Hello,

We make switches for machine builders and need an M30 inductive proximity sensor for transfer and parts-washing lines. It tells the controller that a steel part has arrived, without touching it. We expect to sell 50,000 a year. It is a mid-priced product: cost matters, but a failed sensor stops a line.

It has an M30 x 1.5 threaded body for existing 30.5 mm bracket holes. Brackets are up to 20 mm thick, and the fitter needs at least 5 mm of adjustment beyond that. He uses 36 mm spanners and may pull 80 Nm. It must not shake loose. Keep it under 80 mm long and 200 g, as some ride on moving arms.

It must detect a 60 x 60 x 1 mm mild steel plate at 14 mm for certain, from -30 to +85 °C. No other metal will be within 30 mm of the sides of its front end. It is washed with hot jets and sometimes stands under water, so we need IP68 and IP69K. Expect knocks of 80 g.

The cabinets have two conductors per sensor, at 10 to 30 V DC, with the load in series. The load draws up to 100 mA. When off, the sensor may pass 1 mA at most; when on, it may drop 5 V at most. It must take the usual M12 four-pole, A-coded cable socket to IEC 61076-2-101: M12 x 1 thread, 8.2 mm cup, four 1 mm pins on a 5 mm circle. A fitter should see from any side whether it has switched.

Our works turns and moulds small parts and assembles circuit boards. We have no welding equipment, and our people must be able to see every joint they solder.

Regards,
Product management

# The design

**What the brief fixes**

- **Clamping.** We rate the thread at 100 Nm, a quarter above the fitter's 80. With a nut factor of 0.2, the pull is 100 / (0.2 × 0.030) = 16.7 kN.
- **Range.** The assured range of a proximity switch is 0.81 of its rated range. We set 20 mm, so 16.2 mm is assured against the 14 asked. That rule covers -25 to +70 °C; the rest of the brief's span is left to the test.
- **Heat.** We aim at a drop of 4.4 V: 4.4 × 0.1 A = 0.44 W, in a sealed body in air of 85 °C.
- **Shock.** The ferrite core weighs about 8 g, so at 80 g it pulls with 6 N. Nothing inside may hang on its solder joints.

**Choices that shape the sensor**

| Question | Option | At the brief's limits | Result |
|---|---|---|---|
| Where the coil sits | Flush inside the steel | Rated range in this size is commonly 10 to 15 mm, so 8 to 12 assured | Too short |
| | In a plastic cap ahead of the steel | 20 mm rated; the free space in front allows it | Chosen |
| Barrel and plug neck | One piece | The plug's joints end up deep in a closed tube | Can't be seen |
| | Separate plug shell, fitted last | Head, board and plug are soldered and tested in the open | Chosen |
| Nuts | Plain, 10 mm thick, with washers | 5.6 mm more × 413 mm² is about 18 g each: some 210 g in all | Too heavy |
| | Thin, with their own teeth | About 175 g in all | Chosen |
| Sealing | Resin alone | Rests on adhesion from -30 to +85 °C | Rejected |
| | O-rings at cap, shell and insert, resin behind | Adhesion isn't the seal there | Chosen |

**Length, from face to plug**

The cap stands 12 mm ahead of the steel. Its face is 1.2 mm thick, then come 0.4 mm of resin and the 8 mm core, so the core ends 2.4 mm ahead of the barrel.

The barrel is 40 mm long: 20 for the bracket, 10.8 for two nuts, 5.5 for adjustment and 3.7 for the weaker ends. The M12 neck adds 15 mm and the insert's collar 3, which makes 70 mm.

**A coil that runs on little current**

With 1 mA in the off state, the oscillator can't afford losses. We use a 22 mm ferrite pot core, which sends the field forward, and 20 turns of litz, 180 × 0.04 mm. The litz is about 0.75 mm across and lies in four layers of five in a room of 3.1 × 3.8 mm. An even number of layers brings both leads out at the same flange. Its 6.5 mA in about 0.23 ohm costs some 10 µW.

Steel at 20 mm should raise that resistance by about a tenth, an estimate still to be tested. The switching level is therefore taught on each finished sensor.

A copper shield surrounds the front of the board. Its seam stays open, as a closed ring would be a shorted turn.

**The barrel under the nuts**

The thread's root is 28.16 mm. Under it, the inner seats and the resin groove are 25 mm, which leaves 132 mm² and 16,700 / 132 = 127 MPa. About half the torque also twists the barrel through the thread: 50,000 / 1,660 mm³ = 30 MPa, or 137 MPa combined. Annealed 303 yields at about 240 MPa. The thread's 60° flanks also press the thin wall inward, with 16.7 × tan 30° = 9.6 kN round the barrel. That stress isn't in the sum and must be worked out before release.

The cap's O-ring seat is wider, at 26.6 mm, and leaves only 67 mm². The full pull there would give 249 MPa. The front nut's outer face must therefore stay at least 2.6 mm behind the barrel's rim.

Each nut carries 24 teeth. Their ramps slide as the nut tightens, and their steep flanks bite when it loosens.

**Three seals**

The rings have a 1 mm cord in a radial gap of 0.75 mm, which squeezes them by about a quarter. They seal cap to barrel, shell to barrel, and insert to shell. Each is led in by a cone or chamfer. The light holes in the neck lie outside the insert's ring, so water that enters them stays out of the electronics. The pins and the closing ball have no ring: they rely on their press fits, and how much press is left from -30 to +85 °C is still to be calculated.

**Plug and light without wires**

Four pins run from the plug straight to the board, two on each face. Their 1.7 mm tails leave 1.84 mm between them for a board of 1.6. The only wires are the coil's own leads.

The board's tongue carries LEDs into a translucent plug insert. They shine through four 2 mm holes in the neck, 3 mm behind the barrel.

**Materials and processes at 50,000 a year**

| Piece | Material | Process | What it asks of the shape |
|---|---|---|---|
| Housing | Stainless 303 | Turned in two chuckings | Each seat reached from its own end |
| Plug shell | Stainless 303 | Turned, then drilled | A relief at the light holes |
| Lock nut, 2 | Stainless 304 | Forged, then faced and threaded | Round corners, shallow teeth, no undercut |
| Sensing cap | PPS-GF40 | Moulded | Draft; side pins for two ports |
| Pot core | MnZn ferrite | Pressed and fired | One pressing direction, room for 2% scatter |
| Bobbin, board holder | PBT-GF30 | Moulded | Walls of 0.8 and 1.2 mm |
| Coil | Copper litz | Wound | Even number of layers |
| Circuit board | FR4 | Etched, placed, reflowed | Pads for tails on both faces |
| Shield | Copper | Cut from strip, rolled | Open seam |
| Plug insert | PA6 | Moulded | Pins fitted afterwards |
| Contact pin, 4 | Brass C260 | Cold-formed, plated | Cone between tail and pin |
| Head and body resin | Epoxy | Poured under vacuum | A way in, and air above the level |

We buy three FKM O-rings of a grade for -40 °C (24.5 × 1, 23 × 1 and 7 × 1 mm) and a 3 mm ball of stainless 316.

**Closing it only after it works**

1. Fit the cap's O-ring and press the barrel over the skirt.
2. Press the pins into the insert and the insert into the shell, with their rings.
3. Wind the bobbin and glue it into the core. Add holder and board, and solder the coil's leads.
4. Slide on the shield and solder it. Slide the plug over the tongue, solder the four tails, and test.
5. Dose the first resin into the cap, push the works in from the rear and press the shell home.
6. Pour the second resin through the shell's 2.9 mm hole and press in the ball.
7. Teach the range, test, and run on the nuts. The front one passes over the cap: 27.6 mm against a thread bore of 28.4.

**Check against the brief**

| Target | Verdict |
|---|---|
| 50,000 a year, mid-priced | Not costed |
| 30.5 mm hole, 20 mm bracket, 5 mm adjustment | Met: M30 thread, 5.5 mm left with the nuts kept 2.6 mm from the front rim and 1.1 mm from the rear end |
| 36 mm spanner | Met: nuts 36 mm across flats |
| 80 Nm | Barrel 137 MPa at 100 Nm, twist included, against a yield of 240; not shown until the thread's inward push is added; the thin nuts are to be tested |
| Must not shake loose; 80 g | To be tested |
| Under 80 mm and 200 g | Met: 70 mm, about 175 g |
| Sure detection at 14 mm, -30 to +85 °C | To be tested; laid out for 16.2 mm |
| IP68 and IP69K | To be tested |
| Two wires, 10 to 30 V, 100 mA | To be tested |
| Off at most 1 mA, drop at most 5 V | To be tested; about 0.8 mA and 4.4 V expected |
| M12 socket | Met: M12 x 1, 8.2 mm cup, 1 mm pins on a 5 mm circle |
| Light seen from any side | Four holes round the neck; to be tested with a cable fitted |
| No welding, every soldered joint in sight | Met: leads, shield and tails are soldered before the works go into the barrel |

**Weak spots that remain**

- The cap's shoulder rests on a steel ring only 0.15 mm wide. The cap must never serve as a stop for the work; we have yet to ask product management if the users' lines can ensure that.
- The second resin covers the thick part of the pins' tails by 0.3 mm, about 1% of the dose. Dosing has to be that good, which trial pours must show.
- The output transistor may run some 33 K above the air at full load, an estimate to be tested.
- Nothing but the instructions keeps the front nut 2.6 mm behind the rim. This stays open: a thread that ends short of there would stop it, but both nuts must then go on from the rear. That change isn't in the model yet.
- The teeth mark the bracket.
- A filled sensor can't be repaired, only replaced.

design.py (build123d, millimetres) builds the pieces and their assembly, and ends with product, the parts list, where each made piece names the folder of its shop programs. Its other words: bodies: what moves as one, the first standing still; joins: how the copies of a body hold; joints: a tree, each at 0 in the pose drawn; after: joints that move first; order: each copy with the way it comes from, and how far; show: about six seconds of the product at work; stands: false if it is held, hung or bolted down; comes_out: pulls right out; along: threaded on before the wire is fixed; in_place: wound, tied or threaded where it sits; yearly: how many are made in a year; spec: the ratings, loads, sizes and flows of such a product; harnesses: wires and cables with their ends, holds and runs, cut to length; tolerances: datums, sizes and fits that matter, by piece.

FILE: design.py
"""M30 non-flush inductive proximity sensor, two-wire DC, with an M12 plug and two toothed lock nuts."""
from math import cos, radians, sin, tan

from build123d import *


LENGTH = 70
DRAFT_ANGLE = 0.75
DRAFT = tan(radians(DRAFT_ANGLE))
PRESS = 0.1                                   # plastic in steel, on the diameter
GLUE = 0.4                                    # play of a glued seat on fired ferrite, which strays 2%, on the diameter
LEAD_IN, LEAD_IN_L = 0.2, 0.5                 # where a press fit starts

# O-rings: at the cap, the plug shell and the plug insert
RING_CORD, CAP_RING_ID, SHELL_RING_ID, PLUG_RING_ID = 1, 24.5, 23, 7
RING_GAP, RING_ROOM = 0.75, 1.5               # height and length of a ring's room
RING_LEAD, RING_LEAD_L = 0.35, 1.1            # the cone that squeezes a ring on its way in

# Housing: M30 x 1.5 (ISO 261) for a bracket hole of 30.5
BARREL_D, BARREL_PITCH, BARREL_L = 30, 1.5, 40
RIM_D, FRONT_CHAMFER, REAR_CHAMFER = 28.2, 1.2, 1
BORE_D, SEAT_D, CAP_SEAT_L = 24, 25, 9        # a seat at each end, for the cap and the plug shell
LOCK_W, LOCK_AT = 2, 27                       # ring groove that keys the resin
SKIRT_D = SEAT_D + PRESS
CAP_SEAL_D, CAP_SEAL_L = SKIRT_D + 2 * RING_GAP, RING_LEAD_L + RING_ROOM

# Plug shell: M12 x 1 (IEC 61076-2-101) for the cable's coupling nut
NECK_D, NECK_PITCH, NECK_L, NECK_THREAD_L, NECK_CHAMFER = 12, 1, 15, 9, 0.7
FLANGE_D, FLANGE_T = 25.04, 6.5               # pressed into the barrel
PILOT_D, PILOT_L, PILOT_CHAMFER = 24.9, 0.8, 0.25   # the land ahead of its O-ring
CUP_SEAT_D, CUP_SEAT_L, PLUG_SEAT_D = 9.6, 7, 9.4   # the insert's thin cup is backed, and only its thick part pressed
THROAT_D, THROAT_L, PLUG_SEAL_L = 7.5, 1.5, 3
WINDOW_D, WINDOWS, WINDOW_OFF = 2, 4, 3       # light holes round the neck
RELIEF_D, RELIEF_L, RELIEF_RAMP = 10, 2.4, 0.9   # keeps the O-ring off those holes' edges on its way in
FILL_D, FILL_OFF, BALL_D, BALL_SUNK = 2.9, 8.5, 3, 2   # the resin goes in here, and a pressed ball shuts the hole
SHELL_L = FLANGE_T + NECK_L

# Lock nut: M30 x 1.5, for a 36 spanner
NUT_FLATS, NUT_CORNER_R, NUT_T = 36, 2.5, 4.4
NUT_FACE_D, NUT_BEVEL = 34.6, 20              # the turned outer face, and the cone from it to the corners
NUT_SINK_D, NUT_SINK = 31, 30                 # countersink, and its angle from the face
CROWN_D, CROWN_TOP_D, CROWN_ID, CROWN_H = 35.6, 35, 32, 1   # the raised ring that carries the teeth
TEETH, TOOTH_H = 24, 0.7
TOOTH_LAND, TOOTH_FLANK = 1.5, 0.6            # degrees of each pitch: flat crest, steep flank
FRONT_NUT_AT, REAR_NUT_AT = 19.3, 36.5        # outer faces, from the sensing face
NUT_H = NUT_T + CROWN_H

# Sensing cap
CAP_D, CAP_OUT, CAP_EDGE_R = 27.6, 12, 0.4
CAP_FLOOR, CAP_ID, ROOT_R, SKIRT_L = 1.2, 22.8, 0.25, 8
STEP_D = CAP_SEAL_D - LEAD_IN                 # a step that pushes the O-ring past its cone
PORT_W, PORT_H, PORT_AT = 4, 1.4, 5           # two ports behind the O-ring that the resin fills: they lock the cap in

# Sensing head
CORE_D, CORE_H, CORE_HOLE, CORE_CHAMFER = 22, 8, 5, 0.4
CORE_GAP = 0.4                                # resin before the core, which takes up the scatter of lengths
GROOVE_D, POST_D, GROOVE_H = 19.6, 10.6, 5.6
LEAD_SLOT_W, LEAD_SLOT_R = 3, 6.4             # deeper than the bobbin's notch, so that the start lead isn't bent over ferrite
BOBBIN_D, BOBBIN_H, BOBBIN_WALL = 19, 5.4, 0.8
COIL_D, COIL_TURNS = 18.8, 20
BOBBIN_ID = POST_D + GLUE
COIL_ID, COIL_H = BOBBIN_ID + 2 * BOBBIN_WALL, BOBBIN_H - 2 * BOBBIN_WALL

# Board, holder and shield
BOARD_W, BOARD_T, BOARD_R = 19, 1.6, 0.5
BOARD_PLAY = 0.2                              # in the holder and in the shield's seam
TONGUE_W, TONGUE_L = 3.6, 12.5                # carries the LEDs into the plug insert
EAR_W, EAR_L, EAR_AT = 1.5, 5, 8              # ground pad in the shield's seam
HOLDER_D, HOLDER_WALL, PEG_L = 9, 1.2, 4
JAW_W, JAW_H = 4, 3                           # the jaws leave the coil's pads free for the iron
SHIELD_ID, SHIELD_T, SHIELD_L = 19.6, 0.1, 18
SLOT_W = BOARD_T + BOARD_PLAY

# Coil leads: the two ends of the winding's own litz, 180 x 0.04 in solderable enamel
LITZ, COIL_AMPS = "0.23 mm2 enamelled litz red", 0.0065
LEADS_X, LEADS_R, LEAD_PITCH = 0.8, 8.2, 1.2  # the pair lies on the slot's far wall and bends away from its edge
LEAD_BOW = 14                                 # free length from the core's back to the board, with slack to thread the holes
PAD_X, COIL_PADS_AT = -8, 2                   # plated holes for the leads

# Plug: M12 male, A-coded (IEC 61076-2-101)
COLLAR_D, COLLAR_EDGE_R = 10.6, 0.4
CUP_D, CUP_DEPTH, CUP_DRAFT_ANGLE = 8.2, 9.5, 0.5   # the diameter is that at half depth
KEY_W, KEY_R = 1.2, 3.2                       # at the cup's mouth
PINS, PIN_D, PIN_CIRCLE, PIN_OUT, PIN_TIP_R = 4, 1, 5, 7, 0.4
PIN_PRESS = 0.03                              # a pin in the plug's floor, on the diameter
PIN_GROOVE_D, PIN_GROOVE_W = 0.85, 0.4        # keys the pin in the plug's floor
TAIL_D, TAIL_L, TAIL_CONE = 1.7, 4, 0.8       # the four tails straddle the board and are soldered to its pads
PLUG_FLOOR, POCKET_D = 2, 5
NOSE_D, NOSE_OUT = 7.3, 1                     # carries the O-ring, and stands proud of the shell
PLUG_SEAL_D = NOSE_D + 2 * RING_GAP
NOSE_L = NOSE_OUT + THROAT_L + RING_ROOM

# Places along the axis, from the sensing face
CORE_AT = CAP_FLOOR + CORE_GAP
CORE_BACK = CORE_AT + CORE_H
BOBBIN_AT = CORE_AT + GROOVE_H - BOBBIN_H
COIL_BACK = BOBBIN_AT + BOBBIN_WALL + COIL_H
BOARD_AT = CORE_BACK + HOLDER_WALL
BARREL_END = CAP_OUT + BARREL_L
SHELL_AT = BARREL_END - FLANGE_T
INSERT_AT = SHELL_AT - NOSE_OUT
RESIN_LEVEL = BOARD_AT                        # top of the first fill
FILL_LEVEL = SHELL_AT - 1.5                   # top of the second: the air over it takes a dose 4% too large
BOARD_L = INSERT_AT - BOARD_AT
LED_AT = BARREL_END + WINDOW_OFF - BOARD_AT   # on the board, under the light holes
CUP_FLOOR_AT = LENGTH - CUP_DEPTH
COLLAR_L = LENGTH - BARREL_END - NECK_L
INSERT_L = LENGTH - INSERT_AT
PIN_IN = CUP_FLOOR_AT - INSERT_AT             # length of a pin that lies in the insert
PIN_PLACES = [(PIN_CIRCLE / 2 * cos(a), PIN_CIRCLE / 2 * sin(a)) for a in (radians(225 + k * 360 / PINS) for k in range(PINS))]
AXIS_Z = NUT_FLATS / 2
ON_BASE = (Align.CENTER, Align.CENTER, Align.MIN)

# The room that a package takes in the resin, and x, y and turn of each part
BOARD_PARTS = [
    ((1.7, 0.9, 0.5), {"R1": (-2.5, 4.9, 0), "R2": (2.3, 7.2, 0), "R3": (3, 9.6, 90), "R4": (5.1, 2.2, 0),
                       "R5": (5.7, 8.8, 0), "R6": (7.2, 12.9, 90), "R7": (-3.8, 15.7, 270), "R8": (-3.7, 12.6, 270),
                       "R9": (1.9, 22.1, 270), "R10": (1.2, 19.4, 0), "R12": (-1.1, 25.4, 270), "R13": (0.3, 21.8, 90),
                       "R15": (-6.2, 11.7, 180), "R16": (-3.8, 18.8, 270), "R17": (0.5, 25.4, 270), "R18": (-6.9, 7.5, 90),
                       "R19": (-4.2, 10.1, 0), "R20": (1.4, 9.6, 90)}),
    ((1.7, 0.9, 0.9), {"C2": (7.3, 10.4, 0), "C3": (5.6, 12.8, 90), "C4": (2.3, 5.5, 180), "C7": (2.5, 17.6, 180),
                       "C8": (-7.3, 10.1, 0), "C9": (5, 3.8, 0), "C10": (4.7, 6.4, 270), "C11": (-1.1, 10.1, 180)}),
    ((2.1, 1.4, 1.3), {"C1": (-5.9, 4.6, 180), "C5": (6.8, 15.5, 0), "C6": (6.8, 21.1, 0)}),
    ((2.6, 1.4, 1.2), {"D6": (3.8, 20.5, 90)}),
    ((2.6, 3.1, 1.3), {"Q1": (4.5, 24.6, 90), "Q2": (-6.5, 14.5, 90), "D3": (-6.5, 18.5, 270), "U1": (6.8, 18.3, 0)}),
    ((3.9, 1.9, 1.3), {"R14": (-1.8, 21.5, 270), "D1": (-4.6, 28, 90), "D2": (-7.1, 28.1, 270)}),
    ((5, 3.1, 1.2), {"U3": (-2.8, 7.5, 0)}),
    ((6.2, 5, 1.8), {"U2": (1, 14, 180)}),
    ((4.5, 4.6, 1.7), {"Q3": (-5.9, 23.1, 180)}),
]


def section(*points):
    """A half section, from (diameter, z) corners, ready to revolve about z."""
    with BuildSketch(Plane.XZ) as sketch:
        with BuildLine():
            Polyline([(d / 2, z) for d, z in points], close=True)
        make_face()
    return sketch.sketch


def ring_edge(builder, d, z):
    """The circular edge nearest to that diameter and height."""
    return builder.edges().filter_by(GeomType.CIRCLE).sort_by_distance((d / 2, 0, z))[0]


def make_housing():
    step = BARREL_L - FLANGE_T
    with BuildPart() as housing:
        revolve(section(
            (RIM_D, 0), (BARREL_D, FRONT_CHAMFER), (BARREL_D, BARREL_L - REAR_CHAMFER), (BARREL_D - 2 * REAR_CHAMFER, BARREL_L),
            (SEAT_D + 2 * RING_LEAD, BARREL_L), (SEAT_D, BARREL_L - RING_LEAD_L), (SEAT_D, step), (BORE_D, step),
            (BORE_D, CAP_SEAT_L), (SEAT_D, CAP_SEAT_L), (SEAT_D, CAP_SEAL_L + LEAD_IN_L), (SEAT_D + LEAD_IN, CAP_SEAL_L),
            (CAP_SEAL_D, CAP_SEAL_L), (CAP_SEAL_D, RING_LEAD_L), (CAP_SEAL_D + 2 * RING_LEAD, 0)), Axis.Z)
        with Locations((0, 0, LOCK_AT)):
            Cylinder(SEAT_D / 2, LOCK_W, align=ON_BASE, mode=Mode.SUBTRACT)
    return housing.part


def make_shell():
    """z = 0 is its inner face."""
    window, seal_end, cup = FLANGE_T + WINDOW_OFF, THROAT_L + PLUG_SEAL_L, SHELL_L - CUP_SEAT_L
    low, high, root_d, land = window - RELIEF_L / 2, window + RELIEF_L / 2, SEAT_D - 2 * RING_GAP, PILOT_L + RING_ROOM
    with BuildPart() as shell:
        revolve(section(
            (THROAT_D, 0), (PILOT_D - 2 * PILOT_CHAMFER, 0), (PILOT_D, PILOT_CHAMFER), (PILOT_D, PILOT_L), (root_d, PILOT_L),
            (root_d, land), (PILOT_D, land), (FLANGE_D, land + LEAD_IN_L), (FLANGE_D, FLANGE_T),
            (NECK_D, FLANGE_T), (NECK_D, SHELL_L - NECK_CHAMFER), (NECK_D - 2 * NECK_CHAMFER, SHELL_L),
            (CUP_SEAT_D + LEAD_IN, SHELL_L), (CUP_SEAT_D, SHELL_L - LEAD_IN_L), (CUP_SEAT_D, cup), (PLUG_SEAT_D, cup - LEAD_IN_L),
            (PLUG_SEAT_D, high + RELIEF_RAMP), (RELIEF_D, high), (RELIEF_D, low), (PLUG_SEAT_D, low - RELIEF_RAMP),
            (PLUG_SEAT_D, seal_end + RING_LEAD_L), (PLUG_SEAL_D, seal_end), (PLUG_SEAL_D, THROAT_L), (THROAT_D, THROAT_L)), Axis.Z)
        with Locations((0, 0, window)), PolarLocations(0, WINDOWS):
            Cylinder(WINDOW_D / 2, NECK_D, rotation=(0, 90, 0), align=ON_BASE, mode=Mode.SUBTRACT)
        with Locations((0, FILL_OFF, FLANGE_T)):
            Hole(FILL_D / 2, FLANGE_T)
    return shell.part


def nut_outline():
    with BuildSketch() as outline:
        RegularPolygon(NUT_FLATS / 2, 6, major_radius=False)
        fillet(outline.vertices(), NUT_CORNER_R)
    return outline.sketch


def make_nut():
    """Each tooth has a ramp that slides when the nut is tightened, and a steep flank that bites when it loosens."""
    past = 1.2 * NUT_FLATS
    with BuildPart() as gap:
        for angle, depth in ((TOOTH_LAND - 360 / TEETH, 0), (-TOOTH_FLANK, TOOTH_H), (0, 0)):
            with BuildSketch(Plane.XZ.rotated((0, 0, angle))), Locations((BARREL_D / 2, NUT_H - depth)):
                Rectangle((NUT_FLATS - BARREL_D) / 2, CROWN_H + depth, align=Align.MIN)
        loft(ruled=True)
    with BuildPart() as nut:
        extrude(nut_outline(), NUT_H)
        revolve(section(
            (NUT_SINK_D, 0), (NUT_FACE_D, 0), (past, (past - NUT_FACE_D) / 2 * tan(radians(NUT_BEVEL))), (past, NUT_T),
            (CROWN_D, NUT_T), (CROWN_TOP_D, NUT_H), (CROWN_ID, NUT_H), (BARREL_D, NUT_T),
            (BARREL_D, (NUT_SINK_D - BARREL_D) / 2 * tan(radians(NUT_SINK)))), Axis.Z, mode=Mode.INTERSECT)
        with PolarLocations(0, TEETH, start_angle=-TOOTH_LAND):
            add(gap.part, mode=Mode.SUBTRACT)
    return nut.part


def cap_room(z):
    """The cap's inside diameter at z."""
    return CAP_ID + 2 * DRAFT * (z - CAP_FLOOR)


def cap_ports(across):
    with BuildPart() as ports, Locations((0, 0, CAP_OUT + PORT_AT)):
        Box(across, PORT_W, PORT_H, align=ON_BASE)
    return ports.part


def make_cap():
    step, end, ports = CAP_OUT + RING_LEAD_L, CAP_OUT + SKIRT_L, cap_ports(CAP_D)
    with BuildPart() as cap:
        revolve(section((0, 0), (CAP_D - 2 * DRAFT * CAP_OUT, 0), (CAP_D, CAP_OUT), (STEP_D, CAP_OUT), (STEP_D, step), (SKIRT_D, step),
                        (SKIRT_D, end - LEAD_IN_L), (SKIRT_D - LEAD_IN, end), (cap_room(end), end), (CAP_ID, CAP_FLOOR), (0, CAP_FLOOR)), Axis.Z)
        fillet(ring_edge(cap, CAP_D, 0), CAP_EDGE_R)
        fillet([ring_edge(cap, CAP_ID, CAP_FLOOR), ring_edge(cap, SKIRT_D, step)], ROOT_R)
        add(ports, mode=Mode.SUBTRACT)
    return cap.part


def make_core():
    with BuildPart() as core:
        revolve(section((CORE_HOLE, 0), (POST_D, 0), (POST_D, GROOVE_H), (GROOVE_D, GROOVE_H), (GROOVE_D, 0),
                        (CORE_D, 0), (CORE_D, CORE_H), (CORE_HOLE, CORE_H)), Axis.Z)
        chamfer(ring_edge(core, CORE_D, 0), CORE_CHAMFER)
        with BuildSketch(), PolarLocations((LEAD_SLOT_R + CORE_D) / 2, 2, start_angle=90):
            SlotOverall(CORE_D - LEAD_SLOT_R, LEAD_SLOT_W)
        extrude(amount=CORE_H, mode=Mode.SUBTRACT)
    return core.part


def make_bobbin():
    top = BOBBIN_H - BOBBIN_WALL
    with BuildPart() as bobbin:
        revolve(section((BOBBIN_ID, 0), (BOBBIN_D, 0), (BOBBIN_D, BOBBIN_WALL), (COIL_ID, BOBBIN_WALL), (COIL_ID, top),
                        (BOBBIN_D, top), (BOBBIN_D, BOBBIN_H), (BOBBIN_ID, BOBBIN_H)), Axis.Z)
        with BuildSketch(Plane.XY.offset(top)), PolarLocations((COIL_ID / 2 + BOBBIN_D) / 2, 2, start_angle=90):
            SlotOverall(BOBBIN_D - COIL_ID / 2 - BOBBIN_WALL, LEAD_SLOT_W)   # leads and resin pass here
        extrude(amount=BOBBIN_WALL, mode=Mode.SUBTRACT)
    return bobbin.part


def make_coil():
    with BuildPart() as coil:
        Cylinder(COIL_D / 2, COIL_H, align=ON_BASE)
        Hole(COIL_ID / 2)
    return coil.part


def make_holder():
    peg_d = CORE_HOLE - GLUE
    with BuildPart() as holder:
        revolve(section((0, 0), (peg_d - 2 * HOLDER_WALL, 0), (peg_d - 2 * HOLDER_WALL + 4 * DRAFT * PEG_L, -PEG_L),
                        (peg_d - 2 * DRAFT * PEG_L, -PEG_L), (peg_d, 0), (HOLDER_D, 0), (HOLDER_D, HOLDER_WALL), (0, HOLDER_WALL)), Axis.Z)
        with BuildSketch(Plane.XY.offset(HOLDER_WALL)), GridLocations(0, SLOT_W + HOLDER_WALL, 1, 2):
            Rectangle(JAW_W, HOLDER_WALL)
        extrude(amount=JAW_H, taper=DRAFT_ANGLE)
        with BuildSketch(Plane.XY.offset(HOLDER_WALL)):
            Rectangle(HOLDER_WALL, SLOT_W + HOLDER_WALL)   # a web in the board's notch centres it
        extrude(amount=JAW_H, taper=DRAFT_ANGLE)
    return holder.part


def board_outline():
    with BuildSketch() as outline:
        Rectangle(BOARD_W, BOARD_L, align=(Align.CENTER, Align.MIN))
        Rectangle(TONGUE_W, BOARD_L + TONGUE_L, align=(Align.CENTER, Align.MIN))
        with Locations((BOARD_W / 2, EAR_AT)):
            Rectangle(2 * EAR_W, EAR_L)
        Rectangle(HOLDER_WALL + BOARD_PLAY, JAW_H + BOARD_R, align=(Align.CENTER, Align.MIN), mode=Mode.SUBTRACT)
        fillet(outline.vertices(), BOARD_R)
    return outline.sketch


def make_board():
    with BuildPart() as board:
        extrude(board_outline(), BOARD_T)
    return board.part


def make_shield():
    """Open at one seam, so that it is no shorted turn; the board's ear lies in the seam."""
    with BuildPart() as shield:
        Cylinder(SHIELD_ID / 2 + SHIELD_T, SHIELD_L, align=ON_BASE)
        Hole(SHIELD_ID / 2)
        Box(SHIELD_ID, SLOT_W, SHIELD_L, align=(Align.MIN, Align.CENTER, Align.MIN), mode=Mode.SUBTRACT)
    return shield.part


def make_insert():
    """Plug body and light guide in one; z = 0 is its inner end. Flutes guide the pins to their press seats in the floor."""
    seat_d, stem_d, collar = PLUG_SEAT_D + PRESS, PLUG_SEAL_D - PRESS, INSERT_L - COLLAR_L
    flare = tan(radians(CUP_DRAFT_ANGLE)) * CUP_DEPTH
    seat, under = NOSE_OUT + THROAT_L + PLUG_SEAL_L + RING_LEAD_L, PIN_IN - PLUG_FLOOR
    with BuildPart() as insert:
        revolve(section((POCKET_D, 0), (NOSE_D - 2 * DRAFT * NOSE_L, 0), (NOSE_D, NOSE_L), (stem_d, NOSE_L), (stem_d, seat - RING_LEAD_L),
                        (seat_d, seat + LEAD_IN_L), (seat_d, collar), (COLLAR_D, collar), (COLLAR_D - 2 * DRAFT * COLLAR_L, INSERT_L),
                        (CUP_D + flare, INSERT_L), (CUP_D - flare, PIN_IN), (0, PIN_IN), (0, under),
                        (POCKET_D - 2 * DRAFT * under, under)), Axis.Z)
        fillet(ring_edge(insert, COLLAR_D, INSERT_L), COLLAR_EDGE_R)
        fillet([ring_edge(insert, CUP_D, PIN_IN), ring_edge(insert, NOSE_D, NOSE_L)], ROOT_R)
        with BuildSketch(Plane.XY.offset(INSERT_L - LEAD_IN_L)), Locations((0, -(KEY_R + PLUG_SEAT_D / 2) / 2)):
            SlotOverall(PLUG_SEAT_D / 2 - KEY_R, KEY_W, rotation=90)
        extrude(amount=LEAD_IN_L - CUP_DEPTH, taper=-CUP_DRAFT_ANGLE)
        with Locations(*PIN_PLACES):
            Cone(PIN_D / 2 + under * tan(radians(CUP_DRAFT_ANGLE)), PIN_D / 2, under, align=ON_BASE, mode=Mode.SUBTRACT)
            Cylinder((PIN_D - PIN_PRESS) / 2, PIN_IN, align=ON_BASE, mode=Mode.SUBTRACT)
    return insert.part


def make_pin():
    """z = 0 is the floor of the plug's cup."""
    tail, low, high = -PIN_IN - TAIL_CONE, -(PLUG_FLOOR + PIN_GROOVE_W) / 2, -(PLUG_FLOOR - PIN_GROOVE_W) / 2
    with BuildPart() as pin:
        revolve(section((0, tail - TAIL_L), (TAIL_D, tail - TAIL_L), (TAIL_D, tail), (PIN_D, -PIN_IN), (PIN_D, low), (PIN_GROOVE_D, low),
                        (PIN_GROOVE_D, high), (PIN_D, high), (PIN_D, PIN_OUT), (0, PIN_OUT)), Axis.Z)
        fillet(ring_edge(pin, PIN_D, PIN_OUT), PIN_TIP_R)
    return pin.part


def make_o_ring(bore):
    with BuildPart() as ring:
        Torus((bore + RING_CORD) / 2, RING_CORD / 2)
    return ring.part


def make_ball():
    with BuildPart() as ball:
        Sphere(BALL_D / 2)
    return ball.part


def at(z):
    return Pos(0, 0, z)


BOARD_PLACE = at(BOARD_AT) * Rot(90, 0, 0) * at(-BOARD_T / 2)


def potted():
    """What both resins are poured round. The coil's leads are cast in too; their room is not drawn"""
    with BuildPart() as parts:
        for body, places in BOARD_PARTS:
            with Locations(*[Pos(x, y, BOARD_T) * Rot(0, 0, turn) for x, y, turn in places.values()]):
                Box(*body, align=ON_BASE)
    return [at(CORE_BACK) * make_holder(), at(CORE_BACK) * make_shield(), BOARD_PLACE * make_board(), BOARD_PLACE * parts.part]


def make_head_resin():
    """The first fill, round the coil and the core; z = 0 is the sensing face."""
    inner, groove_end, peg = BOBBIN_ID + BOBBIN_WALL, CORE_AT + GROOVE_H, CORE_BACK - PEG_L
    inside = [make_cap(), at(CORE_AT) * make_core(), at(BOBBIN_AT) * make_bobbin(), at(BOBBIN_AT + BOBBIN_WALL) * make_coil(), *potted()]
    with BuildPart() as resin:
        revolve(section((0, CAP_FLOOR), (SKIRT_D, CAP_FLOOR), (SKIRT_D, RESIN_LEVEL), (HOLDER_D, RESIN_LEVEL), (HOLDER_D, groove_end),
                        (inner, groove_end), (inner, CORE_AT), (CORE_HOLE, CORE_AT), (CORE_HOLE, peg), (0, peg)), Axis.Z)
        for piece in inside:
            add(piece, mode=Mode.SUBTRACT)
    return resin.part


def make_body_resin():
    """The second fill, from the first up over the pins' tails; z = 0 is the sensing face."""
    skirt_end, seat_end, lock, port_d = CAP_OUT + SKIRT_L, CAP_OUT + CAP_SEAT_L, CAP_OUT + LOCK_AT, SKIRT_D - LEAD_IN
    inside = [make_cap(), *[Pos(x, y, CUP_FLOOR_AT) * make_pin() for x, y in PIN_PLACES], *potted()]
    with BuildPart() as resin:
        revolve(section((0, RESIN_LEVEL), (port_d, RESIN_LEVEL), (port_d, skirt_end), (SEAT_D, skirt_end), (SEAT_D, seat_end),
                        (BORE_D, seat_end), (BORE_D, lock), (SEAT_D, lock), (SEAT_D, lock + LOCK_W), (BORE_D, lock + LOCK_W),
                        (BORE_D, FILL_LEVEL), (0, FILL_LEVEL)), Axis.Z)
        for piece in inside:
            add(piece, mode=Mode.SUBTRACT)
    return resin.part


if __name__ == "__main__":
    axis = Pos(0, 0, AXIS_Z) * Rot(-90, 0, 0)
    nut, pin = make_nut(), make_pin()
    assembly = Compound(children=[
        axis * at(CAP_OUT) * make_housing(),  # Housing-1
        axis * make_cap(),  # Sensing cap-1
        axis * at(FRONT_NUT_AT) * nut,  # Lock nut-1
        axis * at(REAR_NUT_AT) * Rot(0, 180, 0) * nut,  # Lock nut-2
        axis * at(CORE_AT) * make_core(),  # Pot core-1
        axis * at(BOBBIN_AT) * make_bobbin(),  # Bobbin-1
        axis * at(BOBBIN_AT + BOBBIN_WALL) * make_coil(),  # Coil-1
        axis * at(CORE_BACK) * make_holder(),  # Board holder-1
        axis * BOARD_PLACE * make_board(),  # Circuit board-1
        axis * at(CORE_BACK) * make_shield(),  # Shield-1
        axis * at(SHELL_AT) * make_shell(),  # Plug shell-1
        axis * at(INSERT_AT) * make_insert(),  # Plug insert-1
        axis * at(SHELL_AT + THROAT_L + RING_ROOM / 2) * make_o_ring(PLUG_RING_ID),  # O-ring-1
        axis * at(CAP_OUT + CAP_SEAL_L - RING_ROOM / 2) * make_o_ring(CAP_RING_ID),  # Cap O-ring-1
        axis * at(SHELL_AT + PILOT_L + RING_ROOM / 2) * make_o_ring(SHELL_RING_ID),  # Shell O-ring-1
        axis * Pos(0, FILL_OFF, BARREL_END - BALL_SUNK) * make_ball(),  # Closing ball-1
        *[axis * Pos(x, y, CUP_FLOOR_AT) * pin for x, y in PIN_PLACES],  # Contact pin
        axis * make_head_resin(),  # Head resin-1
        axis * make_body_resin(),  # Body resin-1
    ])

FRONT, REAR = [0, -1, 0], [0, 1, 0]
TURN = 360 / BARREL_PITCH                     # degrees of a nut for each mm
NUT_GAP = REAR_NUT_AT - FRONT_NUT_AT - 2 * NUT_H
FRONT_ROOM, REAR_ROOM = FRONT_NUT_AT - CAP_OUT, BARREL_END - REAR_NUT_AT   # thread beyond each nut
PIN_NAMES = [f"Contact pin-{k + 1}" for k in range(PINS)]


def thread(male, d, pitch, start, end):
    return {"male": male, "d": d, "pitch": pitch, "from": [0, 0, start], "to": [0, 0, end]}


def in_slot(y, outward=0):
    """A point on the leads' way through the core's upper slot."""
    return [LEADS_X, y, AXIS_Z + LEADS_R + outward]


product = {
    "name": "M30 inductive proximity sensor",
    "yearly": 50000,
    "pieces": {
        "Housing": {"folder": "housing", "material": "stainless steel 303", "finish": "stainless steel",
                    "threads": [thread(True, BARREL_D, BARREL_PITCH, 0, BARREL_L)]},
        "Plug shell": {"folder": "plug_shell", "material": "stainless steel 303", "finish": "stainless steel",
                       "threads": [thread(True, NECK_D, NECK_PITCH, SHELL_L - NECK_THREAD_L, SHELL_L)]},
        "Lock nut": {"folder": "lock_nut", "material": "stainless steel 304", "finish": "stainless steel",
                     "threads": [thread(False, BARREL_D, BARREL_PITCH, 0, NUT_T)]},
        "Sensing cap": {"folder": "sensing_cap", "material": "PPS-GF40", "finish": "#0082cd plastic"},
        "Pot core": {"folder": "pot_core", "material": "ceramic ferrite MnZn", "finish": "dark grey ceramic"},
        "Bobbin": {"folder": "bobbin", "material": "PBT-GF30", "finish": "black plastic"},
        "Coil": {"folder": "coil", "material": "copper winding", "finish": "copper"},
        "Board holder": {"folder": "board_holder", "material": "PBT-GF30", "finish": "black plastic"},
        "Circuit board": {"folder": "circuit_board", "material": "FR4", "finish": "green plastic"},
        "Shield": {"folder": "shield", "material": "copper", "finish": "copper"},
        "Plug insert": {"folder": "plug_insert", "material": "PA6", "finish": "clear"},   # unfilled and translucent, so that it spreads the light
        "Contact pin": {"folder": "contact_pin", "material": "brass C260", "finish": "gold"},
        # The rings are of a grade for -40 C
        "O-ring": {"bought": f"ORING {PLUG_RING_ID}x{RING_CORD}", "material": "rubber FKM"},
        "Cap O-ring": {"bought": f"ORING {CAP_RING_ID}x{RING_CORD}", "material": "rubber FKM"},
        "Shell O-ring": {"bought": f"ORING {SHELL_RING_ID}x{RING_CORD}", "material": "rubber FKM"},
        "Closing ball": {"bought": f"BALL {BALL_D}", "material": "stainless steel 316"},
        "Head resin": {"folder": "head_resin", "material": "cast epoxy", "finish": "clear"},
        "Body resin": {"folder": "body_resin", "material": "cast epoxy", "finish": "clear"},
    },
    "bodies": {"sensor": ["Housing-1"], "front nut": ["Lock nut-1"], "rear nut": ["Lock nut-2"]},
    "joins": [
        ["Sensing cap-1", "Housing-1", "press"], ["Plug shell-1", "Housing-1", "press"],
        ["Plug insert-1", "Plug shell-1", "press"], ["Closing ball-1", "Plug shell-1", "press"],
        *[[name, "Plug insert-1", "press"] for name in PIN_NAMES],
        *[[name, "Circuit board-1", "solder"] for name in PIN_NAMES],
        ["Coil-1", "Bobbin-1", "glue"],   # wound on and varnished
        ["Bobbin-1", "Pot core-1", "glue"], ["Board holder-1", "Pot core-1", "glue"],
        ["Circuit board-1", "Board holder-1", "glue"], ["Shield-1", "Circuit board-1", "solder"],
        *[["Head resin-1", name, "glue"] for name in ("Sensing cap-1", "Pot core-1", "Bobbin-1", "Coil-1", "Board holder-1", "Shield-1")],
        *[["Body resin-1", name, "glue"] for name in ("Housing-1", "Sensing cap-1", "Circuit board-1", "Shield-1", *PIN_NAMES)],
    ],
    # Each nut runs from off its own end of the thread to the other nut, once that is turned back to the far end
    # The nuts stay set by clamping the user's bracket between their teeth; it is not drawn
    "joints": [
        {"name": "front nut", "type": "screw", "on": "sensor", "moves": "front nut", "at": [0, FRONT_NUT_AT, AXIS_Z], "axis": REAR,
         "pitch": BARREL_PITCH, "range": [-(FRONT_ROOM + NUT_H) * TURN, (NUT_GAP + REAR_ROOM) * TURN],
         "after": {"rear nut": REAR_ROOM * TURN}, "comes_out": True},
        {"name": "rear nut", "type": "screw", "on": "sensor", "moves": "rear nut", "at": [0, REAR_NUT_AT, AXIS_Z], "axis": REAR,
         "pitch": BARREL_PITCH, "range": [-(NUT_GAP + FRONT_ROOM) * TURN, (REAR_ROOM + NUT_H) * TURN],
         "after": {"front nut": -FRONT_ROOM * TURN}, "comes_out": True},
    ],
    # The coil's leads are the only wires: the plug's pins and the shield are soldered straight to the board
    # The leads are soldered and glued before the shield goes over them; the finish lies on MID, so that the outer layer screens the rest
    "harnesses": [{
        "name": "Coil leads", "after": "Circuit board-1",
        "ends": {"coil": {"on": "Coil-1", "by": "lead", "at": in_slot(COIL_BACK), "out": REAR,
                          "pins": {"start": in_slot(COIL_BACK, -LEAD_PITCH / 2), "finish": in_slot(COIL_BACK, LEAD_PITCH / 2)}},
                 "tank": {"board": "Circuit board-1", "ref": "L1"}},
        # A bead of UV-curing adhesive takes the pull off the winding, and keeps the pair off the edges of ferrite and foil
        "holds": {"slot": {"by": "glue", "on": "Pot core-1", "at": in_slot(CORE_BACK), "along": REAR}},
        "runs": [["coil", CORE_BACK - COIL_BACK, "slot", LEAD_BOW, "tank"]],
        "wires": [["MID", "coil.finish", "tank.1", LITZ, COIL_AMPS], ["TANK", "coil.start", "tank.2", LITZ, COIL_AMPS]]}],
    "order": [
        {"put": ["Sensing cap-1"]},
        {"put": ["Cap O-ring-1"], "from": REAR, "travel": 10},
        {"put": ["Housing-1"], "from": REAR, "travel": 10},
        {"group": "plug", "steps": [
            {"put": ["Plug insert-1"]},
            {"put": PIN_NAMES, "from": FRONT, "travel": 25},   # tip first, to the depth that the press tool sets
            {"put": ["O-ring-1"], "from": FRONT, "travel": 10},
            {"put": ["Plug shell-1"], "from": FRONT, "travel": 30},
            {"put": ["Shell O-ring-1"], "from": FRONT, "travel": 10}]},
        # Head, board and plug are joined and tested in the open, and go into the barrel as one
        {"group": "works", "steps": [
            {"put": ["Bobbin-1"]},
            {"put": ["Coil-1"], "in_place": "wound"},
            {"put": ["Pot core-1"], "from": REAR, "travel": 10},
            {"put": ["Board holder-1"], "from": REAR, "travel": 10},
            {"put": ["Circuit board-1"], "from": REAR, "travel": 10},
            {"put": ["Shield-1"], "from": REAR, "travel": 50},
            {"put": ["@plug"], "from": REAR, "travel": 20}]},
        {"put": ["@works"], "from": REAR, "travel": 55},
        {"put": ["Head resin-1"], "in_place": "poured"},   # dosed into the cap just before the works go in
        {"put": ["Body resin-1"], "in_place": "poured"},
        {"put": ["Closing ball-1"], "from": REAR, "travel": 22},
        {"put": ["Lock nut-2"], "from": REAR, "travel": 42},
        {"put": ["Lock nut-1"], "from": FRONT, "travel": 28},
    ],
    "show": [{"move": {"front nut": -1080, "rear nut": 3600}, "seconds": 2}, {"move": {"front nut": 1800, "rear nut": 960}, "seconds": 2},
             {"light": True, "seconds": 1}, {"light": False, "seconds": 0.5}, {"light": True, "seconds": 1}],
    # The pins and their holes are held closer than usual, so that every pin is tight
    "tolerances": {"Plug insert": {"features": [{"at": [x, y, PIN_IN - PLUG_FLOOR / 2], "d": PIN_D - PIN_PRESS, "size": [-0.04, 0.02]} for x, y in PIN_PLACES]},
                   "Contact pin": {"features": [{"at": [0, 0, z], "d": PIN_D, "size": [0, 0.025]} for z in (-PLUG_FLOOR, 0)]}},
    "stands": False,
    # The supply may be 10 to 30 V DC, and the rating is IP69K as well
    "spec": {"size": [41, LENGTH, NUT_FLATS], "grams": 175, "volts": 24, "watts": 0.45, "ip": 68,
             "loads": [{"joint": "front nut", "newton_metres": 100}, {"joint": "rear nut", "newton_metres": 100}],
             "mates": [["Housing-1", "sensor M30"], ["Plug insert-1", "M12 male"]]},
}
